We want to supply clinics with a complete prosthetic arm for people who have lost the arm above the elbow: a left bionic hand, medium size, that opens and closes on two upper-arm muscle signals, with the forearm, elbow and socket to carry it. Plan on 600 a year, with everything that touches the limb made to the wearer's measurements. The wearer can set wrist and elbow with the other hand. I'd like parts and assembly near €5,000 an arm.

The hand has to pinch with thumb and two fingers at 35 N, hold a key at 25 N, and close in 1.25 s. It must carry a 40 N shopping bag in hooked fingers without draining the battery. It should take 32 N pushing back on a straight fingertip, 44 N sideways on a finger, 40 N on the thumb tip, and 500 N along the hand when someone leans on it. People knock their hands on door frames, so a bumped finger has to give, and a wrecked one mustn't take its motor along. Keep the palm under 95 mm across the knuckles, wrist to middle fingertip under 210 mm, and the whole arm under 1.8 kg.

It's worn 16 hours a day, from -5 to 45 °C. Clinics already stock the 50 mm quick-disconnect wrist (ring 45 mm across and 22 mm deep, three M3 screws on a 28 mm circle, four-pole slip-ring plug) and 7.4 V muscle electrodes of 27 x 18 x 9.5 mm, so fit those.

# The design

**What the bag, the pinch and the door frame ask for**

The bag must hang without current, so each finger needs a drive that cannot be pushed back. A pinch and a key grip need the index finger and thumb to move apart from the rest. The hardest finger case is 32 N on a straight tip. The load sits 73 mm from the knuckle, and the coupled middle joint adds its own share, so the drive feels a lever of about 109 mm, or 3.5 N m. At the elbow, 40 N at 315 mm makes 12.6 N m before the arm's own weight.

**Where five motors can go**

One large motor closing all the fingers would be lighter, but it cannot close the index finger alone. Motors in the fingers fail on length: motor and screw take 76 mm, and a proximal segment is 42 mm long. Motors in the forearm would send tendons through a wrist that must come apart.

The four finger drives therefore lie in the palm. Each ends 80.5 mm behind its knuckle, and the knuckles stand 98.5 to 109.5 mm above the wrist face, which leaves room for the leads. The thumb carries its own drive, which sets about 78 mm between its two joints. Its swing across the palm is set by hand over 68°, with a detent at each end. A sixth motor would cost money and palm space for a movement made between grips.

**A screw that holds the bag**

A spur gear train would need a brake. A 4 mm lead screw with 0.9 mm lead climbs at 4.8°, while friction of 0.15 holds to 8.5°, so it locks itself.

The bought 12 x 39 mm gear motor gives 0.096 N m. At 27% efficiency that pulls 2π × 0.096 × 0.27 / 0.0009 = 180 N. The crank lever is 10.1 mm in a pinch, with the knuckle at 40°, and 7.5 mm with the finger closed, so the knuckle gets 1.8 and 1.35 N m. The stroke is 14.9 mm; at 900 rpm it takes 1.1 s. A thrust ball bearing against the screw's flange takes the load, so none reaches the gearhead's shaft.

The nut is phosphor bronze on a 420 stainless screw. Its wings run in a T-slot in the knuckle housing, so the link cannot cock it. The housing is milled from 7075-T6 and anodised, because the nut slides in it.

**One motor, two finger joints**

A stainless coupling link crosses inside the proximal segment and makes a four-bar: 90° at the knuckle bends the middle joint 92°. The fingertip is a fixed bend. A torsion spring at the middle joint holds the finger open.

At 32 N on the tip the drive link pulls 3,490 / 7.8 = about 450 N and the coupling link 273 N. Together they put 720 / (2 × 3 × 3) = 40 MPa on the two knuckle bushes, which bear 80.

**Giving way before the drive does**

The drive pin rides in a curved slot in the proximal segment. A knock on the finger's back folds it by up to 43° without moving the screw.

A blow the other way goes through the breakaway link. This is phosphor bronze with a neck of 1 x 1.3 mm: 450 N makes 346 MPa against 480 proof. It parts at 730 to 810 N, under the thrust bearing's 830 N. That window is narrow, so each batch is pull-tested.

In the thumb the nut pushes. There the brass push link is the weak piece: 20 mm long with a 0.9 mm waist, it buckles at about 470 N, against up to 290 N for 40 N at the far end of the tip. The fully open thumb rests on a stop pin, which bypasses the drive.

**Making the hand at 600 a year**

- The chassis is one milled 6061-T6 plate. Housings sink into its troughs, which keeps the hand thin.
- Proximal segments are hollow, with fork cheeks of about 2 mm. Milling that from stainless bar costs too much, so they are investment cast in 316, with slot and pin bores finished afterwards.
- All four fingers share one moulded PA6-GF30 distal segment and one rubber tip. Only the proximal segment and the parts made to its length differ for the little finger.
- Covers and thumb shells are moulded PC-ABS with 1.5° draft. Grip pads and gaiter are moulded NBR.
- Coupling links and pad plates are laser cut from 301 spring steel.

**Hanging the arm on the wearer**

A harness would load the other shoulder. Suction has to carry 40 N plus about 16 N of arm: 56 N over 48 cm² is 12 kPa. The inner socket has a lip seal and a screw-in valve for this.

Both sockets and the forearm differ for every wearer, so moulds are out. Carbon laid up by hand is lighter but needs a cast and a day's skilled work each. Nylon powder printing gives ribs, bosses and pockets in one build. The inner socket's pores are closed with lacquer on both sides. The outer socket supports it on four ribs and an end cup.

The elbow is a bought passive unit with a 50 N m brake, released by a button on the body side of the forearm, where the other hand lifts. Aluminium bushes spread its screw loads into the nylon.

**Power and leads**

A two-cell 2.35 Ah pack sits under a lid in the forearm. A fuse board protects the forearm wiring at 5 A and the thin electrode leads at 0.125 A. Supply and two muscle signals cross the wrist's slip ring to the main board under the back cover. Each motor has its own plug. The thumb lead also carries the swing sensor and has a slack loop at the pivots; the thumb comes off with one plug and one cable tie.

**Order of building and repair**

Each finger is built complete with its drive. Thumb mount and palm cover go onto the chassis, then the four fingers slide in from the front, each held by two M2 screws from the back. Board, thumb, wrist parts and back cover follow. To change a finger, take off the back cover, unplug its lead, undo its two screws, which lie clear of the board, and draw the finger out forwards.

**Check against the brief**

- Three-point pinch, 35 N: met by calculation. Two fingers at 1.8 N m over an effective 90 mm give 40 N. The thumb's screw locks, so the thumb only has to hold against them.
- Key grip, 25 N: met by calculation. 3.0 N m over about 105 mm is 29 N.
- Closing, 1.25 s: met at the nominal 7.4 V, with 1.1 s at the motor's 900 rpm; a nearly empty pack is to be tested. Speed falls with voltage, so below 6.5 V it is missed: the controller must cut off above that, or the drive be made faster.
- Bag, 40 N without current: missed, because the elbow can let the bag fall. The drive screws lock by calculation and the elbow brake has 50 N m; the socket's suction and the wrist's ball lock are to be tested. Lifting the loaded forearm while pressing the release takes the other hand about 75 N, which is the price of a passive elbow. A hand that presses without bearing that much drops forearm and bag, so before any arm goes to a clinic the elbow must be replaced by one whose lock cannot be freed under load and holds both ways, or the arm would fold when someone leans on the hand. Whether such a unit fits and holds 50 N m, and what it adds to price and mass, has to be worked out. The model still has the present elbow, whose button can free it under load.
- 32 N on a fingertip: drive link and bushes hold; the chassis seat is estimated at 150 MPa and is to be tested.
- 44 N sideways: at the tip it puts 44 × 73 / 6.1 = 527 N, or 59 MPa, on a bush that bears 80. The rest of the finger is to be tested.
- 40 N on the thumb: the push link holds; mount and screws are to be tested.
- 500 N along the hand: with the elbow straight it puts 0.6 MPa on the socket's end cup. The chassis legs beside the wire slot and the bought elbow are to be tested.
- Knocks: folding and breakaway are provided; to be tested. At the link's 810 N the chassis seat would see 150 × 810 / 450 = 270 MPa, about the proof stress of 6061-T6, so the seat must be strengthened.
- Palm under 95 mm: met, 86 mm. Length under 210 mm: met, 188 mm.
- Mass under 1.8 kg: met on paper with the present elbow. The budget is 1.52 kg, and a tally of the parts comes nearer 1.62 kg, so the new elbow may add 0.18 kg at most.
- 16 hours: to be tested. Standby of 0.12 A uses 1.9 Ah, leaving 0.43 Ah, or about 350 strokes at the full 4 A: 175 closings with their openings. Cold will reduce that. If the clinics count more grips a day, the pack must grow.
- -5 to 45 °C: to be tested.
- Wrist and electrodes: met; both fit as stocked. The forearm seats the ring 45 mm across and 22 mm deep, the wrist plate has three M3 threads on a 28 mm circle, and the electrode pockets measure 27.2 x 18.2 mm.
- Setting by the other hand: provided, by the wrist's ball detents and the elbow's button; the effort is to be tested.
- €5,000: not costed. One gear motor type, the shared distal segment, cast proximals, the hand-set thumb swing and printed sockets serve it.

Nothing in the hand is sealed; the gaiter only covers the thumb root. For wet work the wearer needs a glove.

design.py (build123d, millimetres) builds the pieces and their assembly, and ends with product, the parts list, where each made piece names the folder of its shop programs. Its other words: bodies: what moves as one, the first standing still; joins: how the copies of a body hold; joints: a tree, each at 0 in the pose drawn; stops: copies that meet at the end of a range; loops: pins that close a linkage; couples: gears, screws, belts and cables; followers: pushed along until they touch; springs: their two ends; cables: drawn only; order: each copy with the way it comes from, and how far; show: about six seconds of the product at work; stands: false if it is held, hung or bolted down; mounted: what a wall, door or bench holds; yearly: how many are made in a year; spec: the ratings, loads, sizes and flows of such a product; drives: what moves each axis; tools: tool points with their payload; harnesses: wires and cables with their ends, holds and runs, cut to length. Part 1 of 3:

FILE: design.py
"""Left myoelectric hand, medium size, on an above-elbow arm.

Hand, finger and thumb pieces are drawn with z toward the tip and y toward the side that closes.
Side outlines are (y, z), plan outlines (x, z).
"""
import functools
import math
from bisect import bisect
from collections import namedtuple
from itertools import accumulate
from types import SimpleNamespace

from build123d import *


SIDE, PLAN = Plane.YZ, Plane.XZ
X, Y, Z = Vector(1, 0, 0), Vector(0, 1, 0), Vector(0, 0, 1)
# kind: drilled, reamed, tapped or flat; mouth: the diameter of its lead-in or countersink; pitch: of a thread that has not the usual one
Bore = namedtuple("Bore", "at way d depth kind mouth blind pitch", defaults=("drilled", 0, False, 0))
PITCH = {2: 0.4, 3: 0.5, 4: 0.7, 6: 1, 11: 0.5, 20: 1}
CLEAR = {2: 2.3, 3: 3.3, 4: 4.5}
SUNK = {2: 4.5, 3: 6.7, 4: 9}  # ISO 10642 heads
DRAFT, GLUE = 1.5, 0.06
PIN, AXLE, DRIVE_PIN, KNURL = 2, 3, 2.5, 0.08  # hardened pins; those in plastic have a knurl that stands so much over
TIGHT, RUN = 0.02, 0.06  # a pressed dowel is so much over its size, and an eye that runs on one so much
BUSH_OVER, BUSH_BORE = 0.06, 3.04  # a plastic bush is so much over its seat, and then has this bore

# ---- Arm
ELBOW_HEIGHT = 39.2
ARM_LEAN, ARM_HEADING = (4, -13), -30
ELBOW_POSE, ELBOW_RANGE = 123, (0, 135)  # degrees from straight
ELBOW_R, ELBOW_WIDTH, ELBOW_TOP, ELBOW_PLATE = 31, 50, 48, 70
TURNTABLE, TURNTABLE_STUD, HUMERAL_RANGE = 10, 24, 80  # turns the forearm toward the body and away from it
RELEASE_AT, RELEASE = (205, 27.2, 202), (12, 4, 3)  # the button that frees the elbow lies under the hand that lifts the forearm: bearing, radius, z; diameter, height, stroke
RELEASE_BODY, RELEASE_GUARD = (16, 12), (21, 2.5)  # diameter and length; the button lies flush in its guard
BOWDEN_D, BOWDEN_DEPTH, BOWDEN_X = 3, 8.5, -17  # its cable leaves so far under the seat, and enters the yoke at this x
ELBOW_SCREWS = [(24 * x, 24 * y) for x, y in ((1, 0), (0, 1), (-1, 0), (0, -1))]
SOCKET_FLOOR, FLOOR_BUSH, FLOOR_FLANGE = 6, 8, (14, 1.5)
YOKE_WIDTH, YOKE_SCREWS, YOKE_LEAD = 62, [(0, -10), (-11.5, 28)], (0, -19, 40)
YOKE_BUSH, BUSH_BEVEL = (12, 4.5), 0.3  # the lock's 50 N m put 630 N on each, which is 12 MPa in the shell
FOREARM, SHELL = 250, 2.5  # elbow axis to wrist face; wall
# rows of a limb: z, x0, x1, y0, y1, fullness (2 is an ellipse)
FOREARM_ROWS = [(-26, -35, 35, -37, 36, 2.4), (20, -37, 37, -40, 39, 2.3), (75, -39, 39, -40, 40, 2.1), (130, -35.5, 35.5, -36, 36, 2),
                (195, -29, 29, -29.5, 29.5, 2), (FOREARM, -26.5, 26.5, -26.5, 26.5, 2)]
FOREARM_RIM = (26.1, 2)  # the wrist end is rounded over: the corner's distance from the axis, and its radius
BULKHEAD, SCOOP_END = 58, (44, 111)  # the hollow that the upper arm folds into
BATTERY, BATTERY_Z, BATTERY_LEAD = (37, 19, 70), 154, -11.5
BATTERY_PLUG, BATTERY_PLUG_AT = (10.2, 5.2, 12.4), (-6, -6)  # XT30, taped on top of the pack at (x, z)
LID, LID_SCREWS, LID_BOSS = (41, 96), [(35.5, 112), (28, 196)], 3  # screw heads (y, z), and how far under them the inserts lie
SWITCH_AT, SWITCH_D, SWITCH_DEPTH = (-37, 0, 96), 18, 14
BATTERY_PAD, BATTERY_PADS, BATTERY_GAP = (12, 3, 20), [(6.5, 133), (0, 175)], 2.2  # foam under the lid, squeezed by a quarter
TRAY_WINDOW, FINGER_NOTCH = (30, 62), (12.5, 14)  # under the pack, for the plugs of the fuse board; at its end, to lift it out: x and width
FUSE_BOARD, FUSE_BOARD_AT, FUSE_BOARD_SCREWS = (26, 34, 1.6), (0, -27, 141), [(9.5, 13.5), (-9.5, -13.5)]
SOCKET_ROWS = [(ELBOW_TOP, -35, 35, -35, 35, 2), (86, -40, 39.5, -40, 40, 2), (121, -45.5, 45.5, -45.5, 45.5, 2), (160, -50, 50, -49.5, 49.5, 2), (195, -51, 50, -50, 50, 2),
               (225, -51.5, 46, -50, 50, 2), (253, -52, 40.5, -50, 50, 2), (300, -52.5, 39.5, -50, 50, 2)]
SOCKET_RIM = [(60, 236), (26, 256, 60), (-18, 296, 14), (-31, 291, 4), (-38, 256, 20), (-62, 246)]  # low on the outside, wings before and behind the armpit
LINER_ROWS = [(96, -30, 30, -31, 31, 2), (180, -41, 35, -39.5, 39.5, 2), (225, -46.5, 36, -45, 45, 2),
              (253, -48.6, 37, -46.6, 46.6, 2), (312, -49.5, 35.8, -46.8, 46.8, 2)]
LINER_WALLS, LINER_DOME = (2, 2.4, 3.2, 3.2, 3.2), 28  # at each row
CRADLE_Z, CRADLE_RIB, CRADLE_CUP = (76, 238), 3, (32, 93)  # the inner socket is bedded on four ribs, and its end in a cup of this diameter, from this z: 500 N put 0.6 MPa on it
CRADLE_BEARINGS = (30, 120)  # of its two pairs of ribs, which pass between valve, electrodes and rim screws
SEAL_Z, SEAL_FLOOR, SEAL_BAND, SEAL_LIP = (200, 212), 1.9, 1.1, (3, 0.7)  # wall left under the band; the lip's reach and thickness
LINER_RIM = [(60, 250), (26, 267, 60), (-18, 299, 14), (-33, 294, 4), (-40, 262, 20), (-62, 253)]
RIM_SCREWS, RIM_GRIPS = [(-116, 279), (-19, 229)], (2.8, 8.8)  # bearing and z; wall under the head
POST_HEAD, POST_D, BRIM_R = (10, 0.8), 5, 1.2  # the screws' closed nuts lie flush on the skin side; they take only the 56 N that hang, at 2.3 MPa
POST_LENGTHS = [LINER_WALLS[-1] - POST_HEAD[1] + grip - 0.2 for grip in RIM_GRIPS]  # through both walls
VALVE_AT, VALVE_DIP, VALVE_SEAT, VALVE_THREAD, VALVE_KNOB = (-32.3, 0, 114), 22, (24, 5), 20, (24, 21)  # at the closed end, toward the body; its grip stands 12 out of the skin
VALVE_BACK = 25  # degrees round toward the triceps, so that the forearm passes it when fully bent and turned in
ELECTRODE, ELECTRODE_AT, ELECTRODE_LEAN = (18, 9.5, 27), (-2.5, 34, 152), 6  # over biceps and triceps

# ---- Wrist
WRIST_POSE = 38
RING_D, RING_DEPTH, PLUG_DEPTH = 45, 22, 34  # quick-disconnect lamination ring with its coaxial plug
WRIST_BALLS, WRIST_BALL_R, WRIST_BALL_AT, WRIST_BALL_STROKE = 12, 1.5, (19.5, -11), 1.1  # the ring's sprung balls lock in the coupling's groove
COLLAR_D, COLLAR_Z, NECK_D, NECK_TOP = 50, (1.5, 5.5), 39, 12
COLLAR_EDGES = (0.8, 1.5, 1, 0.5)  # bevel of the sole, radii of crown and root, bevel of the neck
PILOT_D, PILOT_HEIGHT = 12, 2  # the leads come up through it
COUPLING_SCREWS = [(14 * math.sin(math.radians(a)), 14 * math.cos(math.radians(a))) for a in (60, 180, 300)]

# ---- Palm
KNUCKLE_Y = -3
PROXIMAL, LITTLE_PROXIMAL = 42, 34
# knuckle x and z, fan angle, length of the proximal segment, pose
FINGERS = {"index": (34.5, 105.5, 4, PROXIMAL, 0), "middle": (12, 109.5, -1, PROXIMAL, 0), "ring": (-9.5, 103, -6, PROXIMAL, 0), "little": (-30.5, 98.5, -9, LITTLE_PROXIMAL, 78)}
ROLL = {"index": 9}  # its hinge is tilted, so that it closes toward the middle finger and both tips land on the thumb, 14 apart
NEIGHBOURS = list(zip(FINGERS, list(FINGERS)[1:]))
# z, x0, x1, height of the back, height of the palm, fullness across, fullness in height
PALM_ROWS = [(9, -22, 22, 22, 22, 2, 2), (16, -26, 30.5, 23, 23, 2.3, 2.2), (30, -29.5, 38.8, 23.5, 23, 2.7, 2.4), (45, -32, 41, 23, 20.5, 3, 2.4),
             (62, -34.5, 42, 21.5, 16.5, 3.8, 2.4), (76, -37, 43, 19.5, 14.5, 5.2, 2.4), (89, -39, 43.9, 17, 13, 8.5, 2.4), (100, -40.4, 44.7, 15.2, 12, 13, 2.3),
             (114, -41.5, 45.4, 14.3, 11, 13, 2.3)]
VALLEY_DEPTH, VALLEY_WIDTH, VALLEY_RUN = 0.64, (3.9, 7.5), 42  # between the knuckle ridges: share of the height; half width at the web and at the far end; length
WEB_R, WEB_BACK, RIDGE_HALF = 1.2, 1.5, 8.2  # the notch between two fingers
COVER_WALL, PALM_END = 1.8, -10.8
LAP_Z, LAP_HEIGHT, LAP_PLAY = (32, 83), 1.4, 0.1  # a lip along each side of the back cover, in a rebate of the palm cover
PANEL_AT, PANEL_LEAN, PANEL_SUNK, PANEL_PROUD = (4, 47), 8, 0.7, 0.8
PANEL_HALF = [(0, 28), (13, 23), (21.5, 8), (21.5, -9), (16.5, -22), (9, -30.5), (0, -33.5)]
BUTTON, BUTTON_WINDOW, BUTTON_TOP = (4, 60.5), 19, -14.45  # the program button under the panel
PAD_OUTLINE = [(-22, 35, 6), (0, 35, 5), (1, 67, 8), (32, 67, 4), (34, 87, 4), (10, 90, 4), (8, 72.5, 3), (-27, 70, 5)]
PAD_SUNK, PAD_PROUD, PAD_GROOVES = 0.5, 1.2, (40, 45, 50, 55, 60, 65, 76, 80, 84)
COVER_SCREWS, COVER_SEAT, BOSS_D = [(3.3, 78.5), (-16.6, 75.6), (-10.4, 30), (22.2, 78)], 11.5, 5.6

# ---- Chassis and board
CHASSIS_Y, CHASSIS_FOOT, FOOT_SCREWS, WIRE_SLOT = (-10, 3), 11, (-9.3, 14.5), (9.4, 28)
TROUGH, TROUGH_END, PRONG, PRONG_END, RIB_END = 13.08, -85, 9, -11.5, -18.5
SEAT_LAND = (26, 74, 3)  # a land as high as the board's posts backs the index finger's tilted trough: x, z and radius of its corner
LAND_BORE = 6.1  # the counterbores of its two screws
BOARD_X, BOARD_Z, BOARD_Y, BOARD_THICK = (-25, 33), (35, 72.5), -11, 1
BOARD_SCREWS = [(-12.4, 46), (-15.4, 68.5), (22.3, 68.5), (27.5, 46)]
MOTOR_SOCKETS, SOCKET_ROW, WRIST_SOCKET = {"little": -17.6, "ring": -5.6, "thumb": 5.8, "middle": 17.2, "index": 27.2}, 39.2, (4.3, 53.2)
WRIST_PINS = [("EMG_OPEN", "AWG28 PTFE white", 0.01), ("EMG_CLOSE", "AWG28 PTFE yellow", 0.01), *[("GND", "AWG24 PTFE black", 2)] * 2, *[("+BATT", "AWG24 PTFE red", 2)] * 2]

# ---- Finger
FINGER_RANGE = 90
SEAM, SEAM_GAP = 3.4, 0.3  # a segment's skin starts this far ahead of the knuckle axle
BARREL_R, BARREL_WIDTH, BARREL_EDGE = 9.3, 13, 4
CHANNEL, FORK, ROOF, EAR_R, HOOD_END = 9.4, 11.1, -5.8, 5.7, 4.5
BAND, BAND_HALF = 8, 7.5  # the raised band round the middle joint starts so far short of its pin; half its width
DISTAL_ROWS = [(6.5, -6.8, 6.8, -6.9, 6.4, 2.5), (14, -6.6, 6.6, -6.6, 6.4, 2.4), (21, -6.2, 6.2, -6.1, 7.4, 2.3), (26.5, -5.7, 5.7, -4.7, 9, 2.4), (29, -5.5, 5.5, -3.8, 8.6, 2.4),
               (36.5, -4.8, 4.8, -1.1, 4.6, 2.6)]  # the pulp slopes 28 degrees toward the nail, and so lies flat on the thumb's
DISTAL_R, TIP_SEAM, TIP_FLOOR, TIP_DOME = 6.6, 21, 3.6, 3.5
# inside the finger
TONGUE, TONGUE_R, LOBE, LOBE_R, DISTAL_TONGUE = 8.8, 4.5, 6, 1.9, 10.6
BUSH, BUSH_FLANGE, BUSH_SEAT = (4.5, 3), (7.5, 0.75), 7.6
ANCHOR, CURL_PIN = (-3.4, 4.7), (4.4, 3.7)  # the coupling link's pins, from the knuckle axle and from the middle joint
CRANK, FOLD_SLOT = (7, 7.8), [(6.7, 11.2), (5.2, 14.4)]  # the drive pin, and the curved slot that lets a knock fold the finger
LINK_THICK, LINK_SLOT, LINK_SLOT_FLOOR, LINK_EYE = 1.5, 1.8, 1, 1.95
# music wire of 2350 MPa: 21 N mm and 620 MPa open, 1260 MPa in the fist; it holds the finger out against 2.4 times its weight, without the help of friction
SPRING_WIRE, SPRING_R, SPRING_TURNS, SPRING_PITCH, SPRING_LEG, SPRING_PRELOAD = 0.7, 3.1, 9, 0.71, 10, 90
SPRING_ROOM, SLEEVE, DISTAL_ROOF = 7.5, (5, 10), -4.5  # the sleeve is the spring's arbor and the middle joint's bearing
COIL_ROOM, LEG_ROOM, LUG_END = 3.7, 2.2, 6.3
BLADE = (4, (-3.4, TIP_FLOOR), (0.8, TIP_FLOOR), 9)  # carries the rubber tip: width, y at its root and at its end, length
FINGER_PAD, PAD_WIDTH = (18.5, 10, 1.6), (13.6, 2)  # starts here, ends so far short of the middle joint, thickness; width and corner radius
PAD_SEAT, PAD_PLATE, PAD_PEG = 6.6, 0.5, (2.5, 1.5)  # a steel plate bridges the channel under the pad, 0.6 over the coupling link's highest place

# ---- Finger drive, from the knuckle axle
HOUSING, HOUSING_Y, HOUSING_Z, HOUSING_SCREWS = 13, (-4.5, 9.5), (-41.5, -10.6), (-15, -25)
GUIDE, GUIDE_FLOOR, GUIDE_TOP, GUIDE_Z, GUIDE_GATE = 9, -0.3, 6, (-31.4, -4), 3.1  # the nut's wings drop in through the gate
T_SLOT, WING_LENGTH = (11.2, 2.5), 2.5  # wings in a T-slot hold the nut's tail down, so that the link neither cocks it nor bends the screw
SCREW_D, SCREW_LEAD, SCREW_Y, SCREW_TIP, RELIEF = 4, 0.9, 3, -4.5, (2.8, -31.2, -29.5)  # the coarsest tap of its size; locks itself at 4.8 degrees
JOURNAL, THRUST_D, THRUST_HEIGHT, THRUST_PLAY = 5, 10, 4, 0.12  # a thrust ball bearing takes the grip
WASHER_D, WASHER_THICK = 9.5, 0.6  # on the other side of the screw's flange, for the idle stroke
FLANGE_D, FLANGE_THICK, THRUST_FLOOR = 9, 1.2, -32.5
NOSE_FACE = THRUST_FLOOR - THRUST_HEIGHT - FLANGE_THICK - WASHER_THICK - THRUST_PLAY
FLANGE_Z = THRUST_FLOOR - THRUST_HEIGHT  # its face toward the nut
SCREW_END, TANG, TANG_DEPTH = -41, 1.5, 3
MOTOR_D, MOTOR_STACK, NOSE_D, NOSE_THREAD, MOTOR_FLATS = 12, (4, 24, 11), 11, 3, (11, 4)  # lengths of encoder, motor and gearhead; the nose is M11 x 0.5; flats for the spanner
MOTOR_END = HOUSING_Z[0] - sum(MOTOR_STACK)
NUT_PIN_Y, NUT_Z, NUT_SLOT, NUT_SLOT_FLOOR = 8.5, (-7.8, 2.2), 3.2, 5.9
DRIVE_LINK, DRIVE_LINK_THICK, DRIVE_LINK_NECK, NECK_HOLE = 14.5, 3, (1, 1.3), 5  # the neck's x and y; its flanks are left between two reamed holes

SWING_AT, OPPOSED, SWING_RANGE = (21, 19), -3, 68  # its axis; its bearing in the tripod grip; degrees from there to lateral
THUMB_ROOT = (11, 41)  # the base pivot: out from the swing axis, above the wrist face
THUMB_LEAN, THUMB_RANGE, THUMB_POSE = 34, 32, 22  # when open it leans so far off the swing axis
THUMB_JOINT, THUMB_ANCHOR, THUMB_CURL_PIN, THUMB_CRANK = (-11, 77), (-4.2, -0.2), (6.2, 1.2), (-21, -1.5)
THUMB_BACK = 16  # the open end joint stands so far back from straight, which turns its pulp to the fingertips
THUMB_STOP, STOP_SEAT = (-12, -2.6), 3.2  # the open thumb rests on this pin, which takes a power grip past the drive
PUSH_LINK, PUSH_LINK_WAIST = 20, 0.9
LUG_R, LUG_Z, MOUNT_TOP, MOUNT_SCREWS = 6.5, (22, 31), 7, [(9.5, 17.5), (18.5, 17.5)]
MOUNT_RELIEF = (7.6, 19.2, 26.5, 6.4)  # over the end of the middle finger's motor: x, x, z and y
HORN, DETENT_R, DETENT_DEPTH, DETENT_Z = (6.7, 36, 2.5), 1.8, 0.8, 25.2  # the lateral stop: out from the axis, degrees past the swing, radius
TRIM_POST, TRIM_AT, TRIM_LENGTH = (12.4, 15.6, 30.5), (27.8, 26.5), 4  # x, x and top; the screw in it is the opposed stop: two turns in give the index pinch
PLUNGER_D, PLUNGER_LENGTH, BALL_R, BALL_STROKE = 6, 14, 1.75, 1  # holds the thumb with 0.3 N m
DRIVER_HOLE = (3.5, 23)  # on the plunger's axis, for a screwdriver of 3: diameter and depth
SWING_SHOULDER, SWING_THREAD, SWING_HEAD = 16, 3.8, (5, 2)
EAR, TOP_EAR, EAR_PLAY, EAR_TAIL, WEB_GAP, BRACKET_SLOT_FLOOR = 4, 7, 0.1, 6, 0.2, -4.6
FRAME, FRAME_FORK, FRAME_FLOOR, PUNCH_NOTCH = 16, 12.4, 7.5, (-18.4, 8.5, 3.2)  # through the notch a punch reaches the nut's pin
THUMB_DRIVE_Z, THUMB_SCREW_TIP = -10.2, -13.5  # its drive is a finger's, turned end for end about this z; the nut pushes, so bearing and washer change places
FRAME_BOSS, THUMB_FLANGE_Z = (THUMB_DRIVE_Z - GUIDE_Z[0], THUMB_DRIVE_Z - HOUSING_Z[0]), NOSE_FACE + THRUST_HEIGHT + FLANGE_THICK
THUMB_TONGUE, THUMB_TIP_R, THUMB_TIP_SEAM, THUMB_BLADE, THUMB_WALL = 12, 4.6, 14, (11, (-4.6, -1), (-4.2, -1.4), 9), 1.4
SHELL_SCREW, SHELL_PEG, SHELL_SEAT, SHELL_END = (-12.5, 16), (-11, 62), 10.1, THUMB_JOINT[1] - 2.5
LEAD_CLAMP = (2.6, -2.25, 1, (21, 27))  # a rib in the right shell pinches the motor's lead on the frame: x of its tip, y of its face, thickness, z
THUMB_PAD = (14, 34, 1.5)  # width, where it starts, thickness
THUMB_ROWS = [(-11, -23.8, 3, -9.7, 9.7, 2.8), (-5, -25.8, 3, -10.3, 10.3, 3), (1, -26.2, 3, -10.5, 10.5, 3.2), (24, -22.2, 3, -10.7, 10.7, 3.6),
              (48, -20.4, 2.6, -10.5, 10.5, 3.2), (76, -19.2, 1.6, -10.2, 10.2, 3.2)]  # z, y0, y1, x0, x1
THUMB_TIP_ROWS = [(5.2, -9.4, 9.4, -7, 8.2, 2.6), (12, -10, 10, -7, 8.6, 2.6), (18, -10.2, 10.2, -7, 7.4, 2.6), (23, -10.2, 10.2, -6.9, 3.4, 2.8), (29.5, -9.4, 9.4, -6.8, -2.4, 3)]  # the pulp slopes 41 degrees
GAITER_LEAN, GAITER_WALL, GAITER_FOLD, GAITER_BACK, GAITER_NOTCH = 30, 1.3, (5, 0.8), 17, 8.5  # folds: pitch and height
GAITER_ROWS = [(-31, -8, 8, -9, 9.3, 2.4), (-21, -10.5, 10.5, -19, 13.3, 2.6), (-12, -12.2, 12.2, -26.4, 15.3, 3.2), (-4, -12.6, 12.6, -28.8, 15.8, 3.7),
               (5, -12.6, 12.6, -29.5, 15.4, 4), (17, -12.6, 12.6, -29.5, 15.2, 4)]
THUMB_WINDOW, WINDOW_SILL = [(9.5, 12, 6), (49, 12), (49, 59, 1), (28, 59, 8), (10.5, 51, 10), (3, 25, 14)], 9.4
LUG_OPENING = (31, 40.5)  # the hollow has no floor up to this x and z
SENSOR, SENSOR_GAP = (3.2, 4, 1.6), 0.6  # under the bracket's top ear; in the opposed place it stands over a magnet in the mount


# ---------------------------------------------------------------- Outlines and skins
def turned(point, degrees):
    """A point (y, z) after its segment has closed by so many degrees."""
    c, s = math.cos(math.radians(degrees)), math.sin(math.radians(degrees))
    return point[0] * c + point[1] * s, point[1] * c - point[0] * s


def plus(a, b, times=1):
    return tuple(u + times * v for u, v in zip(a, b))


def heading(a, b):
    """Degrees by which the line from a to b leans from z toward y."""
    return math.degrees(math.atan2(b[0] - a[0], b[1] - a[1]))


def outline(*corners):
    """A face with these corners, (u, v) or (u, v, radius)."""
    points, runs = [Vector(*c[:2]) for c in corners], []
    for k, corner in enumerate(corners):
        p, radius = points[k], corner[2] if len(corner) > 2 else 0
        a, b = (points[k - 1] - p).normalized(), (points[(k + 1) % len(points)] - p).normalized()
        half = math.radians(a.get_angle(b)) / 2
        runs.append((p + a * (radius / math.tan(half)), p + (a + b).normalized() * (radius / math.sin(half) - radius), p + b * (radius / math.tan(half))) if radius else (p,))
    return closed(runs)


def belt(*wheels):
    """A face bounded like a belt laid anticlockwise round these wheels (u, v, radius); a negative radius presses it in."""
    normals, runs = [], []
    for a, b in zip(wheels, wheels[1:] + wheels[:1]):
        normals.append(math.atan2(b[1] - a[1], b[0] - a[0]) - math.acos((a[2] - b[2]) / math.dist(a[:2], b[:2])))
    for k, (u, v, radius) in enumerate(wheels):
        sweep = (normals[k] - normals[k - 1]) % math.copysign(math.tau, radius)
        runs.append([Vector(u + radius * math.cos(t), v + radius * math.sin(t)) for t in (normals[k - 1], normals[k - 1] + sweep / 2, normals[k])][:3 if radius else 1])
    return closed(runs)


def closed(runs):
    """The face inside arcs (three points) and corners (one), joined by straight lines."""
    edges = []
    for run, after in zip(runs, runs[1:] + runs[:1]):
        edges += [Edge.make_three_point_arc(*run)] if len(run) == 3 else []
        edges += [Edge.make_line(run[-1], after[0])] if (after[0] - run[-1]).length > 1e-6 else []
    face = Face(Wire(edges))
    return face if face.normal_at().Z > 0 else -face


def between(rows, places, place):
    """The row at a place, on curves that pass through the given rows and never overshoot them."""
    rates = [[(v - u) / (q - p) for u, v in zip(a, b)] for a, b, p, q in zip(rows, rows[1:], places, places[1:])]
    slopes = [rates[0], *([2 * p * q / (p + q) if p * q > 0 else 0 for p, q in zip(a, b)] for a, b in zip(rates, rates[1:])), rates[-1]]
    k = min(max(bisect(places, place) - 1, 0), len(rows) - 2)
    h = places[k + 1] - places[k]
    t = (place - places[k]) / h
    return [(1 + 2 * t) * (1 - t) ** 2 * a + t * (1 - t) ** 2 * h * p + t * t * (3 - 2 * t) * b + t * t * (t - 1) * h * q for a, b, p, q in zip(rows[k], rows[k + 1], slopes[k], slopes[k + 1])]


def row_at(rows, z):
    return between(rows, [r[0] for r in rows], z)


def arch(x0, x1, height, across, upward, count):
    """Points (x, height) at even steps along a full arch, whose sides lean in by the draft."""
    rise = [(t, abs(math.sin(t)) ** (2 / upward)) for t in (k * math.pi / 600 for k in range(601))]
    fine = [((x0 + x1) / 2 + ((x1 - x0) / 2 - abs(height) * r * math.tan(math.radians(DRAFT))) * math.copysign(abs(math.cos(t)) ** (2 / across), math.cos(t)), height * r) for t, r in rise]
    run = [0, *accumulate(map(math.dist, fine, fine[1:]))]
    spots = [(bisect(run, s := run[-1] * k / count) - 1, s) for k in range(1, count)]
    return [(x1, 0), *(plus(fine[i], plus(fine[i + 1], fine[i], -1), (s - run[i]) / (run[i + 1] - run[i])) for i, s in spots), (x0, 0)]


def curve(points, z, y=0):
    """A smooth edge through an arch's points, standing on y."""
    step, lean = math.dist(points[0], points[1]), math.tan(math.radians(DRAFT))
    ways = [Vector(-lean, way * math.copysign(1, points[1][1])) * step for way in (1, -1)]
    return Edge.make_spline([Vector(x, y + h, z) for x, h in points], ways, parameters=list(range(len(points))), scale=False)


def section(row, widest=None, palm=None):
    z, x0, x1, y0, y1, n = row
    y = (y0 + y1) / 2 if widest is None else widest
    return Wire([curve(arch(x0, x1, edge - y, full, full, 12), z, y) for edge, full in ((y0, n), (y1, palm or n))])


def limb(rows, wall=0, domes=(0, 0), widest=None, palm=None, steps=14, at=Plane.XY):
    """A smooth solid along z through rows, less a wall all round. domes: the depths over which its ends close; widest: the y of its widest line; palm: the fullness on the +y side."""
    rows = [(z, x0 + wall, x1 - wall, y0 + wall, y1 - wall, n) for z, x0, x1, y0, y1, n in rows]
    for way, depth in zip((1, -1), domes):
        (end, *size), *rest = rows[::way]
        cap = [] if depth else [(end - way * bool(wall), *size)]
        for f in (0.12, 0.25, 0.4, 0.55, 0.7, 0.82, 0.92, 0.98, 1) if depth else ():
            z, x0, x1, y0, y1, n = row_at(rows, end + way * (wall + (depth - wall) * (1 - math.sqrt(1 - f * f))))
            x, y = (x0 + x1) / 2, (y0 + y1) / 2
            cap.append((z, x + (x0 - x) * f, x + (x1 - x) * f, y + (y0 - y) * f, y + (y1 - y) * f, n))
        rows = [*cap, *rest][::way]
    run = [0, *accumulate(math.hypot(b[0] - a[0], max(abs(v - u) for u, v in zip(a[1:5], b[1:5]))) for a, b in zip(rows, rows[1:]))]
    return Solid.make_loft([at * section(between(rows, run, run[-1] * k / steps), widest, palm) for k in range(steps + 1)])


def finger_x(name, z):
    """Where a finger's middle line crosses this z of the hand."""
    x, knuckle_z, fan = FINGERS[name][:3]
    return x + (z - knuckle_z) * math.tan(math.radians(fan))


def palm_points(z, side, wall=0):
    """The palm's outline (x, y) at z, less a wall: side -1 is the back, with its valleys between the knuckles, and 1 the palm."""
    _, x0, x1, back, palm, across, upward = row_at(PALM_ROWS, z)
    points = arch(x0, x1, back if side < 0 else palm, across, upward, 56 if side < 0 else 24)
    for a, b in NEIGHBOURS if side < 0 else ():
        t = min(max(1 - ((FINGERS[a][1] + FINGERS[b][1]) / 2 - z) / VALLEY_RUN, 0), 1)
        middle, width = (finger_x(a, z) + finger_x(b, z)) / 2, VALLEY_WIDTH[1] + (VALLEY_WIDTH[0] - VALLEY_WIDTH[1]) * t
        points = [(x, h * (1 - VALLEY_DEPTH * (t * t * (3 - 2 * t)) ** 1.5 * math.exp(-((x - middle) / width) ** 2))) for x, h in points]
    inward = [(-1, 0), *(((a[1] - b[1]) / math.dist(a, b), (b[0] - a[0]) / math.dist(a, b)) for a, b in zip(points, points[2:])), (1, 0)]
    return [(x + wall * u, side * (h + wall * v)) for (x, h), (u, v) in zip(points, inward)]


@functools.cache
def palm_half(side, wall=0):
    """One half of the palm as a solid, less a wall; the room inside runs past the seam and the wrist edge."""
    z0, z1, sections = PALM_ROWS[0][0] - 0.3 * wall, PALM_ROWS[-1][0] + 0.3 * wall, []
    for z in (z0 + (z1 - z0) * k / 21 for k in range(22)):
        points = palm_points(z, side, wall)
        foot = [points[-1], *([(points[-1][0], -side * wall), (points[0][0], -side * wall)] if wall > 0 else []), points[0]]
        sections.append(Wire([curve(points, z), *(Edge.make_line((*a, z), (*b, z)) for a, b in zip(foot, foot[1:]))]))
    return Solid.make_loft(sections)


def panel_outline(grow=0):
    """The panel's egg, as (x, z) of the hand."""
    points = [plus(p, p, grow / math.hypot(*p)) for p in PANEL_HALF[::-1] + [(-x, z) for x, z in PANEL_HALF[1:-1]]]
    return Face(Wire([Edge.make_spline([Vector(plus(PANEL_AT, turned(p, PANEL_LEAN))) for p in points], periodic=True)]))


def knuckle_place(name, rolled=True):
    x, z, fan = FINGERS[name][:3]
    return Pos(x, KNUCKLE_Y, z) * Rot(0, fan, 0) * Rot(0, 0, ROLL.get(name, 0) * rolled)


def roll_slope(name):
    return math.tan(math.radians(ROLL.get(name, 0)))


def on_palm(name, x, z):
    """A point (x, z) of a finger, as (x, z) of the hand."""
    return plus(FINGERS[name][:2], turned((x, z), FINGERS[name][2]))


def through(face, y0, y1, lean=0):
    """A plan outline drawn out from y0 to y1; it drops toward the wrist by lean degrees."""
    return Solid.extrude(PLAN.offset(-y0) * face, (0, y1 - y0, -abs(y1 - y0) * math.tan(math.radians(lean))))


def spun(*corners, at=Plane.XY):
    """A profile (radius, z) turned about z."""
    return at * Solid.revolve(PLAN * outline(*corners), 360, Axis.Z)


def post(at, y0, y1, d, taper=DRAFT):
    """A round boss or core along y at (x, z): d across at y0, growing toward y1."""
    high = abs(y1 - y0)
    return Solid.make_cone(d / 2, d / 2 + high * math.tan(math.radians(taper)), high, Plane((at[0], y0, at[1]), z_dir=Y * (y1 - y0)))


def pitch_of(hole):
    return (hole.pitch or PITCH[hole.d]) if hole.kind == "tapped" else 0


def bored(holes):
    """What these holes take away: lead-in, bore, and under a blind thread the core hole with its point."""
    solids = []
    for h in holes:
        r, core, floor = h.d / 2, (h.d - pitch_of(h)) / 2, h.depth + 2.5 * pitch_of(h) * h.blind
        mouth = [(h.mouth / 2, 0), (r, h.mouth / 2 - r)] if h.mouth else [(r, 0)]
        below = [(core, h.depth), (core, floor)] if floor > h.depth else []
        solids.append(spun((0, 0), *mouth, (r, h.depth), *below, (0, floor + core * math.tan(math.radians(20)) * (h.blind and h.kind != "flat")), at=Plane(h.at, z_dir=h.way)))
    return solids


def pin_hole(at, width, d, lead=0.3):
    """A reamed hole across a piece of this width, at (y, z)."""
    return Bore((width / 2, *at), -X, d, width, "reamed", (d + 2 * lead) * bool(lead))


def drafted(width, y0, y1, z0, z1, taper=1):
    """A block that is so wide at y0 and narrows all round toward y1."""
    less = abs(y1 - y0) * math.tan(math.radians(taper))
    return Solid.make_loft([Wire.make_polygon([(s * (width / 2 - e), y, z) for s, z in ((-1, z0 + e), (1, z0 + e), (1, z1 - e), (-1, z1 - e))]) for y, e in ((y0, 0), (y1, less))], ruled=True)


# ---------------------------------------------------------------- Linkages
def link_length(anchor, joint, pin):
    return math.dist(anchor, plus(joint, pin))


def curl(anchor, joint, pin, closed_by):
    """The crossed four-bar: how far the outer joint has bent when the inner one has closed by so much."""
    reach = plus(turned(anchor, -closed_by), joint, -1)
    d, r = math.hypot(*reach), math.hypot(*pin)
    spread = math.degrees(math.acos((d * d + r * r - link_length(anchor, joint, pin) ** 2) / (2 * d * r)))
    return (heading((0, 0), reach) - spread - heading((0, 0), pin) + 180) % 360 - 180


def nut_z(closed_by):
    y, z = turned(CRANK, closed_by)
    return z - math.sqrt(DRIVE_LINK ** 2 - (y - NUT_PIN_Y) ** 2)


THUMB_NUT_Y = THUMB_JOINT[0] + SCREW_Y  # the thumb's nut is the finger's, turned over


def thumb_nut_z(closed_by):
    y, z = turned(THUMB_CRANK, -closed_by)
    return z + math.sqrt(PUSH_LINK ** 2 - (y - THUMB_NUT_Y + NUT_PIN_Y) ** 2)


def spring_leg_angle(roof):
    """How far a spring leg leans toward the back to reach a roof."""
    return math.degrees(math.asin((-roof - SPRING_WIRE / 2) / math.hypot(SPRING_LEG, SPRING_R)) - math.atan2(SPRING_R, SPRING_LEG))


def spring_legs(bend):
    """Root and tip of the leg in the proximal segment and of the one in the distal segment, and the degrees wound between them."""
    back, ahead = spring_leg_angle(ROOF), bend - spring_leg_angle(DISTAL_ROOF)
    wound = 360 * SPRING_TURNS - back + ahead
    half = wound / 720 * SPRING_PITCH
    legs = [[Vector(-way * half, *turned((-SPRING_R, way * z), angle)) for z in (0, SPRING_LEG)] for way, angle in ((-1, back), (1, ahead))]
    return legs, wound


# ---------------------------------------------------------------- Finger
HOUSING_HOLES = [pin_hole((0, 0), BUSH_SEAT, BUSH[0]), pin_hole(ANCHOR, BUSH_SEAT, PIN, 0.2 + (BUSH_SEAT - LOBE) / 2),
                 *(Bore((0, GUIDE_FLOOR, z), -Y, 2, GUIDE_FLOOR - HOUSING_Y[0], "tapped") for z in HOUSING_SCREWS)]


def drive_bores(at, way):
    """From the motor's shoulder: the bore for the screw's journal, the seat of the thrust bearing, and the thread for the nose."""
    return [Bore(at, way, *size) for size in ((JOURNAL + RUN, GUIDE_Z[0] - HOUSING_Z[0], "reamed"), (THRUST_D + RUN, THRUST_FLOOR - HOUSING_Z[0], "bored"),
                                              (NOSE_D, NOSE_THREAD, "tapped", NOSE_D + 0.4, True))]


DRIVE_BORES = drive_bores((0, SCREW_Y, HOUSING_Z[0]), Z)


def make_knuckle_housing():
    (back, top), (rear, front), half = HOUSING_Y, HOUSING_Z, HOUSING / 2
    with BuildPart() as housing:
        extrude(SIDE * outline((back, GUIDE_Z[0]), (GUIDE_TOP, GUIDE_Z[0]), (GUIDE_TOP, front, 1.5), (back, front)), half, both=True)
        extrude(Pos(0, 0, rear) * outline((-half, back), (half, back), (half, top, half), (-half, top, half)), GUIDE_Z[0] - rear)
        extrude(SIDE * outline((back, front), (GUIDE_FLOOR, front), (GUIDE_FLOOR, GUIDE_Z[1]), (back, GUIDE_Z[1])), TONGUE / 2, both=True)
        extrude(SIDE * outline((back, GUIDE_Z[1]), (TONGUE_R, GUIDE_Z[1]), (TONGUE_R, TONGUE_R, TONGUE_R), (back, TONGUE_R, TONGUE_R)), BUSH_SEAT / 2, both=True)
        extrude(SIDE * belt((0, 0, TONGUE_R), (*ANCHOR, LOBE_R)), LOBE / 2, both=True)
        with Locations((0, GUIDE_FLOOR, GUIDE_Z[0])):
            for size in ((GUIDE, top, GUIDE_Z[1] - GUIDE_Z[0]), (*T_SLOT, front - GUIDE_Z[0]), (HOUSING, top, GUIDE_GATE)):
                Box(*size, align=(Align.CENTER, Align.MIN, Align.MIN), mode=Mode.SUBTRACT)
        with Locations((0, 0, LINK_SLOT_FLOOR)):
            Box(LINK_SLOT, 20, 10, align=(Align.CENTER, Align.CENTER, Align.MIN), mode=Mode.SUBTRACT)
        add(bored(DRIVE_BORES + HOUSING_HOLES), mode=Mode.SUBTRACT)
    return housing.part


def lead_screw(flange, tip):
    r, journal, (neck, neck0, neck1), back = SCREW_D / 2, JOURNAL / 2, RELIEF, flange - FLANGE_THICK
    with BuildPart() as screw:
        revolve(PLAN * outline((0, SCREW_END), (journal - 0.3, SCREW_END), (journal, SCREW_END + 0.3), (journal, back), (FLANGE_D / 2, back), (FLANGE_D / 2, flange), (journal, flange),
                               (journal, neck0), (neck / 2, neck0), (neck / 2, neck1), (r, neck1), (r, tip - 0.5), (r - 0.5, tip), (0, tip)), Axis.Z)
        with Locations((0, 0, SCREW_END)):
            Box(TANG, 2 * SCREW_D, 2 * TANG_DEPTH, mode=Mode.SUBTRACT)  # takes the gearhead's tang, which stays 0.5 off its floor
    return screw.part


def make_lead_screw():
    return lead_screw(FLANGE_Z, SCREW_TIP)


def make_thumb_lead_screw():
    return lead_screw(THUMB_FLANGE_Z, THUMB_SCREW_TIP)


NUT_WIDTH, WING_SPAN, NUT_SOLE, WING_TOP = GUIDE - 0.1, T_SLOT[0] - 0.2, GUIDE_FLOOR + 0.04, GUIDE_FLOOR + T_SLOT[1] - 0.04
NUT_HOLES = [pin_hole((NUT_PIN_Y, 0), NUT_WIDTH, PIN), Bore((0, SCREW_Y, NUT_Z[0]), Z, SCREW_D, NUT_Z[1] - NUT_Z[0], "tapped", SCREW_D + 0.6, pitch=SCREW_LEAD)]


def make_drive_nut():
    top, (rear, front) = NUT_PIN_Y + NUT_Z[1], NUT_Z
    with BuildPart() as nut:
        extrude(SIDE * outline((NUT_SOLE, rear), (NUT_SLOT_FLOOR, rear, 1), (NUT_SLOT_FLOOR, -5.8, 3.2), (top, -1.5, 2), (top, front, front), (NUT_SOLE, front, 0.5)), NUT_WIDTH / 2, both=True)
        with Locations((0, NUT_SOLE, rear)):
            Box(WING_SPAN, WING_TOP - NUT_SOLE, WING_LENGTH, align=(Align.CENTER, Align.MIN, Align.MIN))
        with Locations((0, NUT_SLOT_FLOOR, 0)):
            Box(NUT_SLOT, 10, 20, align=(Align.CENTER, Align.MIN, Align.CENTER), mode=Mode.SUBTRACT)
        add(bored(NUT_HOLES), mode=Mode.SUBTRACT)
    return nut.part


def drive_link_holes(length):
    return [pin_hole((0, 0), DRIVE_LINK_THICK, PIN + RUN, 0.2), pin_hole((0, length), DRIVE_LINK_THICK, DRIVE_PIN, 0.2)]


def drive_link(length, waist, *levels):
    """A link from nut to crank, which is waisted at these levels."""
    side = [(waist / 2 + 4, z, -4) for z in levels]
    with BuildPart() as link:
        extrude(SIDE * belt((0, 0, 2.3), *side, (0, length, 2.5), *((-y, *rest) for y, *rest in side[::-1])), DRIVE_LINK_THICK / 2, both=True)
        add(bored(drive_link_holes(length)), mode=Mode.SUBTRACT)
    return link.part


NECK_HOLES = [Bore((s * (DRIVE_LINK_NECK[0] + NECK_HOLE) / 2, 4, DRIVE_LINK / 2), -Y, NECK_HOLE, 8, "reamed") for s in (1, -1)]


def make_breakaway_link():
    # Hard-drawn CuSn8, 480 MPa proof and 560 to 620 tensile. 32 N on a straight finger pull 430 to 460 N here; the neck is elastic to 620 N
    # and parts at 730 to 810 N, under the thrust bearing's 830 N. Each batch is pull-tested.
    with BuildPart() as link:
        add(drive_link(DRIVE_LINK, DRIVE_LINK_NECK[1], DRIVE_LINK / 2))
        add(bored(NECK_HOLES), mode=Mode.SUBTRACT)
    return link.part


def eye_holes(length, thick):
    return [pin_hole((0, z), thick, PIN + RUN, 0.2) for z in (0, length)]


def coupling_link(segment):
    length = link_length(ANCHOR, (0, segment), CURL_PIN)
    with BuildPart() as link:  # bowed round the spring's coil
        extrude(SIDE * belt((0, 0, LINK_EYE), (7.5, 6, -6), (-1.15, length - 5, 4), (0, length, LINK_EYE), (-3.5, length - 4.7, -3.8), (-7.5, 6, -6)), LINK_THICK / 2, both=True)
        add(bored(eye_holes(length, LINK_THICK)), mode=Mode.SUBTRACT)
    return link.part


def make_coupling_link():
    return coupling_link(PROXIMAL)


def make_little_coupling_link():
    return coupling_link(LITTLE_PROXIMAL)


def barrel():
    """The round root of a proximal segment, which turns under the cover."""
    half = BARREL_WIDTH / 2
    return spun((0, -half), (BARREL_R, -half, BARREL_EDGE), (BARREL_R, half, BARREL_EDGE), (0, half), at=SIDE)


def proximal_room(length):
    """The channel that is open toward the palm and widens to the fork, and the groove in its roof for the knuckle's lobe and the coupling link."""
    def vault(z, width, roof, radius):
        return Pos(0, 0, z) * outline((-width / 2, roof, radius), (width / 2, roof, radius), (width / 2, 14), (-width / 2, 14))

    sweep, step, seat = math.hypot(*ANCHOR) + LINK_EYE + 0.3, FINGER_PAD[0] - 1.5, length - SPRING_LEG - 1.5
    return [Solid.extrude(vault(-12, CHANNEL, -5.4, 0.8), Z * (12 + SEAM + 1.5)), Solid.make_cylinder(sweep, LOBE + 0.6, SIDE.offset(-LOBE / 2 - 0.3)),
            Solid.extrude(vault(0, LOBE + 0.6, -7.2, 0.8), Z * (SEAM + 1.5)), Solid.extrude(vault(SEAM + 1.5, CHANNEL, -7.9, 3.8), Z * (step - SEAM - 1.5)),
            Solid.make_loft([vault(step, FORK, -7.9, 4.8).outer_wire(), vault(seat, FORK, -7, 4.4).outer_wire()], ruled=True),
            Solid.extrude(vault(seat, FORK, ROOF, 2.2), Z * 22)]  # the spring's leg lies on its flat


def proximal_casting(length):
    band, hood = length - BAND, length - HOOD_END
    shaft = [(SEAM, -7.8, 7.8, -10.5, 10, 2.3), (16, -7.6, 7.6, -9.5, 9.8, 2.4), (band + 1, -7.2, 7.2, -8.1, 9, 2.8)]
    joint = [(band, -BAND_HALF, BAND_HALF, -8.5, 9.3, 3.1), (length - 2, -BAND_HALF, BAND_HALF, -8.4, 9.1, 3.6), (length + 7, -7, 7, -7.6, 8.5, 3.6)]
    with BuildPart() as casting:
        add([limb(rows, widest=0, palm=5, steps=8) for rows in (shaft, joint)])
        side = outline((-12, 0), (11, 0), (11, FINGER_PAD[0] - 3.5), (PAD_SEAT, FINGER_PAD[0] - 0.5), (PAD_SEAT, length - FINGER_PAD[1]), (EAR_R, band - 0.5),
                       (EAR_R, length + EAR_R, EAR_R), (ROOF, length + EAR_R, EAR_R), (ROOF, hood), (-12, hood))
        extrude(SIDE * side, 10, both=True, mode=Mode.INTERSECT)
        add(barrel())
        add(proximal_room(length), mode=Mode.SUBTRACT)
        extrude(SIDE * outline((-12, hood), (-5.3, hood), (-3, hood - 2), (-3, length + 10), (-12, length + 10)), FORK / 2, both=True, mode=Mode.SUBTRACT)
    return casting.part


def proximal_holes(length):
    return [pin_hole((0, 0), BARREL_WIDTH, AXLE - TIGHT), pin_hole((0, length), 2 * BAND_HALF, AXLE - TIGHT)]  # both pins keep the size of their bushes


FOLD_SLOT_WIDTH = DRIVE_PIN + 0.1


def proximal(length):
    with BuildPart() as segment:
        add(proximal_casting(length))
        with BuildSketch(SIDE):
            SlotArc(Edge.make_three_point_arc(CRANK, *FOLD_SLOT), FOLD_SLOT_WIDTH)
        extrude(amount=10, both=True, mode=Mode.SUBTRACT)
        add(bored(proximal_holes(length)), mode=Mode.SUBTRACT)
    return segment.part


def make_finger_proximal():
    return proximal(PROXIMAL)


def make_little_finger_proximal():
    return proximal(LITTLE_PROXIMAL)


def pad_outline(length):
    z0, z1, half, corner = FINGER_PAD[0], length - FINGER_PAD[1], PAD_WIDTH[0] / 2, PAD_WIDTH[1]
    return outline((-half, z0, corner), (half, z0, corner), (half, z1, corner), (-half, z1, corner))


def pad_pegs(length):
    """(x, z) of the two pegs that pass through the plate and centre the pad between the channel's walls."""
    return [(s * (FORK - PAD_PEG[0] - 0.1) / 2, (FINGER_PAD[0] + length - FINGER_PAD[1]) / 2) for s in (1, -1)]


def pad_plate(length):
    with BuildPart() as plate:
        with BuildSketch(PLAN.offset(-PAD_SEAT - PAD_PLATE)):
            add(pad_outline(length))
            with Locations(*pad_pegs(length)):
                Circle(PAD_PEG[0] / 2, mode=Mode.SUBTRACT)
        extrude(amount=PAD_PLATE)
    return plate.part


def make_pad_plate():
    return pad_plate(PROXIMAL)


def make_little_pad_plate():
    return pad_plate(LITTLE_PROXIMAL)


def finger_pad(length):
    sole = PAD_SEAT + PAD_PLATE
    with BuildPart() as pad:
        add(through(pad_outline(length), sole, sole + FINGER_PAD[2]))
        fillet(pad.edges().group_by(Axis.Y)[-1], 1.2)
        with BuildSketch(PLAN.offset(-sole)):
            with Locations(*pad_pegs(length)):
                Circle(PAD_PEG[0] / 2)
        extrude(amount=PAD_PEG[1])
    return pad.part


def make_finger_pad():
    return finger_pad(PROXIMAL)


def make_little_finger_pad():
    return finger_pad(LITTLE_PROXIMAL)


Phalanx = namedtuple("Phalanx", "rows pad tongue radius bore pin room roof seam blade")  # pad: the fullness of its gripping side
FINGER_END = Phalanx(tuple(DISTAL_ROWS), 2.8, DISTAL_TONGUE, DISTAL_R, SLEEVE[0], CURL_PIN, SPRING_ROOM, DISTAL_ROOF, TIP_SEAM, BLADE)
THUMB_END = Phalanx(tuple(THUMB_TIP_ROWS), 5, THUMB_TONGUE, THUMB_TIP_R, AXLE + RUN, turned(THUMB_CURL_PIN, THUMB_BACK), 4, -3, THUMB_TIP_SEAM, THUMB_BLADE)


@functools.cache
def phalanx_skin(end):
    return limb(end.rows, domes=(0, TIP_DOME), palm=end.pad, steps=24)


def rubber_zone(end):
    """Where the last segment is rubber: all round beyond the seam, and along its gripping side."""
    heel = end.rows[0][0] + 2
    return Solid.extrude(SIDE.offset(-12) * outline((-12, end.seam - 0.3), (TIP_FLOOR, end.seam), (TIP_FLOOR, heel), (14, heel - 0.3), (14, 45), (-12, 45)), X * 24)


def blade(end):
    """The wedge that carries the rubber tip."""
    width, root, tip, long = end.blade
    side = outline((root[0], end.seam - 1), (root[1], end.seam - 1), (tip[1], end.seam + long), (tip[0], end.seam + long - 0.3, 1))
    return Solid.extrude(SIDE.offset(-10) * side, X * 20) & drafted(width, TIP_FLOOR + 1, -6, 0, 45)

def phalanx_room(end):
    """The link's slot and the pockets that keep the walls even; they open toward the gripping side."""
    start, half = end.rows[0][0], end.rows[1][2]
    pocket = drafted(2 * (half - 3), 12, end.roof, start + 2.8, end.seam - 2)
    if end is THUMB_END:
        return [drafted(end.room + 0.3, 12, end.roof, -12, start + 4, 0.5), pocket]
    return [drafted(LINK_SLOT + 0.15, 12, 0, -1, start + 2, 0.5), drafted(end.room + 0.3, 12, end.roof, LUG_END, start + 4, 0.5), pocket]


def spring_room():
    """Open toward the knuckle: the room for the coil and its rear leg, and the tunnel under the lugs for its front leg."""
    top, half = DISTAL_ROOF + LEG_ROOM, SPRING_ROOM / 2
    with BuildPart() as room:
        with BuildSketch(SIDE):
            add(outline((DISTAL_ROOF - 0.15, -9), (12, -9), (12, 0), (top + 0.1, 0), (top, LUG_END + 1), (DISTAL_ROOF + 0.02, LUG_END + 1)))
            Circle(COIL_ROOM)
        extrude(amount=half + 1, both=True)
        add(through(outline((-half - 0.15, -9), (half + 0.15, -9), (half, LUG_END + 1), (-half, LUG_END + 1)), -12, 14), mode=Mode.INTERSECT)
    return room.part


def roof_notch(end):
    """Ends the roof where the spring's rear leg, or the thumb's motor lead, passes."""
    return drafted(end.room + 0.3, -10, end.roof + 0.5, -12, -3, 0.5)


def phalanx_holes(end):
    return [pin_hole((0, 0), end.tongue, end.bore), pin_hole(end.pin, end.tongue, PIN)]


def phalanx_moulding(end):
    start = end.rows[0][0]
    side = belt((0, 0, end.radius), (*end.pin, 2.4), (3.5, start + 1.5, 0), (end.roof + 0.5, start + 1.5, 0), (end.roof - 0.6, start, 0))
    section = outline((-end.tongue / 2, 0), (0.12 - end.tongue / 2, -10), (end.tongue / 2 - 0.12, -10), (end.tongue / 2, 0), (end.tongue / 2 - 0.12, 10), (0.12 - end.tongue / 2, 10))
    with BuildPart() as moulding:
        extrude(SIDE * side, 10, both=True)
        extrude(section, 20, both=True, mode=Mode.INTERSECT)  # draft from the parting
        add(phalanx_skin(end) - rubber_zone(end))
        add(blade(end))
        add([*phalanx_room(end), roof_notch(end)], mode=Mode.SUBTRACT)
        if end is FINGER_END:
            add(spring_room(), mode=Mode.SUBTRACT)
    return moulding.part


def phalanx(end):
    with BuildPart() as segment:
        add(phalanx_moulding(end))
        add(bored(phalanx_holes(end)), mode=Mode.SUBTRACT)
    return segment.part


def rubber_tip(end):
    with BuildPart() as tip:
        add(phalanx_skin(end))
        add(rubber_zone(end), mode=Mode.INTERSECT)
        add(blade(end), mode=Mode.SUBTRACT)
    return tip.part


def make_finger_distal():
    return phalanx(FINGER_END)


def make_fingertip():
    return rubber_tip(FINGER_END)


def torsion_spring(bend):
    legs, _ = spring_legs(bend)
    with BuildPart() as spring:
        with BuildSketch(SIDE):
            Circle(SPRING_R + SPRING_WIRE / 2 + 0.01)
            Circle(SPRING_R - SPRING_WIRE / 2 - 0.01, mode=Mode.SUBTRACT)
        extrude(amount=abs(legs[0][0].X) + SPRING_WIRE / 2 + 0.01, both=True)
        for root, tip in legs:
            with BuildSketch(Plane(root, z_dir=tip - root)):
                Circle(SPRING_WIRE / 2)
            extrude(amount=SPRING_LEG)
    return spring.part


LITTLE_BEND = curl(ANCHOR, (0, LITTLE_PROXIMAL), CURL_PIN, FINGERS["little"][4])


def make_finger_spring():
    return torsion_spring(0)


def make_little_finger_spring():
    return torsion_spring(LITTLE_BEND)


# ---------------------------------------------------------------- Thumb
def about_swing(radius, bearing):
    """A point (x, y) of the hand at this distance from the swing axis; bearing 0 is the opposed thumb's side."""
    return plus(SWING_AT, turned((0, radius), bearing))


MAGNET_AT = plus(SWING_AT, turned((SENSOR[0] / 2 - TONGUE / 2, -EAR_TAIL - SENSOR[1] / 2), OPPOSED))
TRIM_TIP = SWING_AT[0] - TONGUE / 2 / math.cos(math.radians(OPPOSED)) + (TRIM_AT[0] + 1.15 - SWING_AT[1]) * math.tan(math.radians(OPPOSED))  # its rim touches the bracket's side
MOUNT_HOLES = [Bore((*SWING_AT, LUG_Z[0]), Z, AXLE + 0.02, LUG_Z[1] - LUG_Z[0], mouth=AXLE + 0.6),  # ground after hardening
               Bore((*MAGNET_AT, LUG_Z[1]), -Z, 2.1, 2, "flat", blind=True), Bore((TRIM_POST[0], *TRIM_AT), X, 3, TRIM_POST[1] - TRIM_POST[0], "tapped", 3.4),
               *(Bore((x, MOUNT_TOP, z), -Y, CLEAR[3], MOUNT_TOP - CHASSIS_Y[1], mouth=SUNK[3]) for x, z in MOUNT_SCREWS)]


def swing_track():
    """What the bracket sweeps from the trim post to the horn; the ball's notch at each end runs on into the corner."""
    half, notch, lateral, face = TONGUE / 2, LUG_R - DETENT_DEPTH + DETENT_R, OPPOSED + SWING_RANGE, TRIM_POST[1] - SWING_AT[0]
    corners = {OPPOSED: (face + 1.6, LUG_R), lateral: turned((half - 1.6, LUG_R), lateral)}
    with BuildSketch() as track:
        add(outline((0, 0), (face, LUG_R), (face, 20), *(turned((half, y), lateral) for y in (20, LUG_R))))
        Circle(LUG_R, mode=Mode.SUBTRACT)
        for bearing, corner in corners.items():
            add(belt((*turned((0, notch), bearing), DETENT_R), (*corner, 1.6)))
    return Pos(*SWING_AT, LUG_Z[0]) * track.sketch


def make_thumb_mount():
    (x0, z0), (x1, _), (post0, post1, crest) = *MOUNT_SCREWS, TRIM_POST
    x0, x1, z0, sole, (out, past, r) = x0 - 4.5, x1 + 4.5, z0 - 4.5, CHASSIS_Y[1], HORN
    lip = [(post0 - 1.9, MOUNT_TOP + 1.9, -1.9), (x0 + 2.9, MOUNT_TOP + 7.5, 1.2)]  # for the tie of the thumb's lead, in reach through the palm cover's window
    lug = belt((x0, sole, 0), (x1, sole, 0), (x1, MOUNT_TOP, 0), (x1 - 0.3, MOUNT_TOP + 2.1, -2.1), (*about_swing(out, OPPOSED + SWING_RANGE + past), r),
               (*about_swing(out, SWING_RANGE / 2), r), (post1, crest - 1, 1), (post0 + 0.6, crest - 0.6, 0.6), *lip)
    track = swing_track()
    with BuildPart() as mount:
        add(through(outline((x0, z0, 4.5), (x1, z0, 4.5), (x1, LUG_Z[1]), (x0, LUG_Z[1])), sole, MOUNT_TOP))
        extrude(Pos(0, 0, LUG_Z[0]) * lug, LUG_Z[1] - LUG_Z[0])
        extrude(track, LUG_Z[1] - LUG_Z[0], mode=Mode.SUBTRACT)
        left, right, start, roof = MOUNT_RELIEF
        add(through(outline((left, start, 2.2), (right, start, 2.2), (right, LUG_Z[1] + 1), (left, LUG_Z[1] + 1)), sole, roof), mode=Mode.SUBTRACT)
        add(bored(MOUNT_HOLES), mode=Mode.SUBTRACT)
    return mount.part


# the bracket is drawn about the thumb's base pivot, with the swing axis toward +y
FORK_Z = (LUG_Z[0] - THUMB_ROOT[1] - EAR_PLAY, LUG_Z[1] - THUMB_ROOT[1] + EAR_PLAY)
FORK_Y = (THUMB_ROOT[0] - LUG_R - WEB_GAP, THUMB_ROOT[0] + EAR_TAIL)
BRACKET_ANCHOR, BRACKET_CRANK, BRACKET_STOP = (turned(pin, -THUMB_LEAN) for pin in (THUMB_ANCHOR, THUMB_CRANK, THUMB_STOP))
SWING_SEAT, PLUNGER_AT = (0, THUMB_ROOT[0], FORK_Z[0] - EAR), (0, FORK_Y[0], DETENT_Z - THUMB_ROOT[1])
SENSOR_AT = (TONGUE / 2 - SENSOR[0] / 2, FORK_Y[1] + SENSOR[1] / 2, FORK_Z[1] + SENSOR_GAP + SENSOR[2])
BRACKET_HOLES = [pin_hole((0, 0), TONGUE, AXLE + RUN), pin_hole(BRACKET_ANCHOR, TONGUE, PIN, 0.2), pin_hole(BRACKET_CRANK, TONGUE, DRIVE_PIN + RUN, 0.2), pin_hole(BRACKET_STOP, TONGUE, AXLE),
                 Bore(SWING_SEAT, Z, AXLE, SWING_SHOULDER + 0.8, "reamed", AXLE + 0.4, True), Bore((0, THUMB_ROOT[0], FORK_Z[1] + TOP_EAR), -Z, 2, SWING_THREAD, "tapped"),
                 Bore(PLUNGER_AT, -Y, PLUNGER_D, PLUNGER_LENGTH + 0.2, "tapped", blind=True), Bore(PLUNGER_AT, -Y, *DRIVER_HOLE)]  # the plunger is turned from behind, before the links go in


def make_thumb_bracket():
    low, high, tail, ledge = FORK_Z[0] - EAR, FORK_Z[1] + TOP_EAR, FORK_Y[1], SENSOR_AT[2]
    with BuildPart() as bracket:
        extrude(SIDE * belt((tail + SENSOR[1], low, 0), (tail + SENSOR[1], high, 0), (7, high + 2.5, -2.5), (0, 0, 3.8), (*BRACKET_CRANK, 2.7), (-9, low + 6, 4), (2, low + 4, 4)), TONGUE / 2, both=True)
        fork = outline((FORK_Y[0], FORK_Z[0]), (tail, FORK_Z[0]), (tail, low), (30, low), (30, ledge), (tail, ledge), (tail, FORK_Z[1]), (FORK_Y[0], FORK_Z[1]))
        extrude(SIDE * fork, 10, both=True, mode=Mode.SUBTRACT)
        with Locations(Rot(THUMB_LEAN, 0, 0) * Pos(0, 0, BRACKET_SLOT_FLOOR)):
            Box(NUT_SLOT, 60, 12, align=(Align.CENTER, Align.CENTER, Align.MIN), mode=Mode.SUBTRACT)
        add(bored(BRACKET_HOLES), mode=Mode.SUBTRACT)
    return bracket.part


FRAME_HOLES = [pin_hole((0, 0), FRAME, AXLE), pin_hole(THUMB_JOINT, FRAME, AXLE), Bore((FRAME / 2, *SHELL_PEG), -X, 2.1, FRAME),
               *(Bore((s * FRAME / 2, *SHELL_SCREW), X * -s, 2, (FRAME - GUIDE) / 2, "tapped", blind=True) for s in (1, -1)),
               Bore((0, THUMB_JOINT[0], FRAME_BOSS[1] + 2), -Z, MOTOR_D + 0.2, 2, "flat"),
               *drive_bores((0, THUMB_JOINT[0], FRAME_BOSS[1]), -Z)]
FRAME_SLOT_END, T_CUTTER = 16.5, 6


def make_thumb_frame():
    def fork(width, end, radius=1.6, mouth=-6):
        return outline((-width / 2, mouth), (width / 2, mouth), (width / 2, end, radius), (-width / 2, end, radius))

    axis, (boss0, boss1) = THUMB_JOINT[0], FRAME_BOSS
    inner, outer, floor = axis + HOUSING / 2, axis - HOUSING / 2, THUMB_NUT_Y - GUIDE_FLOOR
    with BuildPart() as frame:
        extrude(SIDE * belt((0, 0, 4), (inner + 4, 8.5, -4), (inner - 1, boss1 + 1, 1), (axis + 7.5, boss1 + 8, -4), (*THUMB_JOINT, 3.5), (axis - 7.5, boss1 + 8, -4),
                            (outer + 1, boss1 + 1, 1), (outer + 2, 0.6, 2), (THUMB_STOP[0], THUMB_STOP[1] + (AXLE + TIGHT) / 2 - STOP_SEAT, -STOP_SEAT)), FRAME / 2, both=True)
        with Locations((0, *PUNCH_NOTCH[:2])):
            Cylinder(PUNCH_NOTCH[2], FRAME, rotation=(0, 90, 0), mode=Mode.SUBTRACT)
        add(through(fork(GUIDE, FRAME_FLOOR), -20, 6), mode=Mode.SUBTRACT)
        add(through(fork(GUIDE, boss0), -20, floor), mode=Mode.SUBTRACT)
        add(through(fork(T_SLOT[0], FRAME_SLOT_END, T_CUTTER / 2), floor - T_SLOT[1], floor), mode=Mode.SUBTRACT)
        add(through(fork(FRAME_FORK, boss1, mouth=THUMB_JOINT[1] + 10), -20, 6), mode=Mode.SUBTRACT)
        add(bored(FRAME_HOLES), mode=Mode.SUBTRACT)
    return frame.part
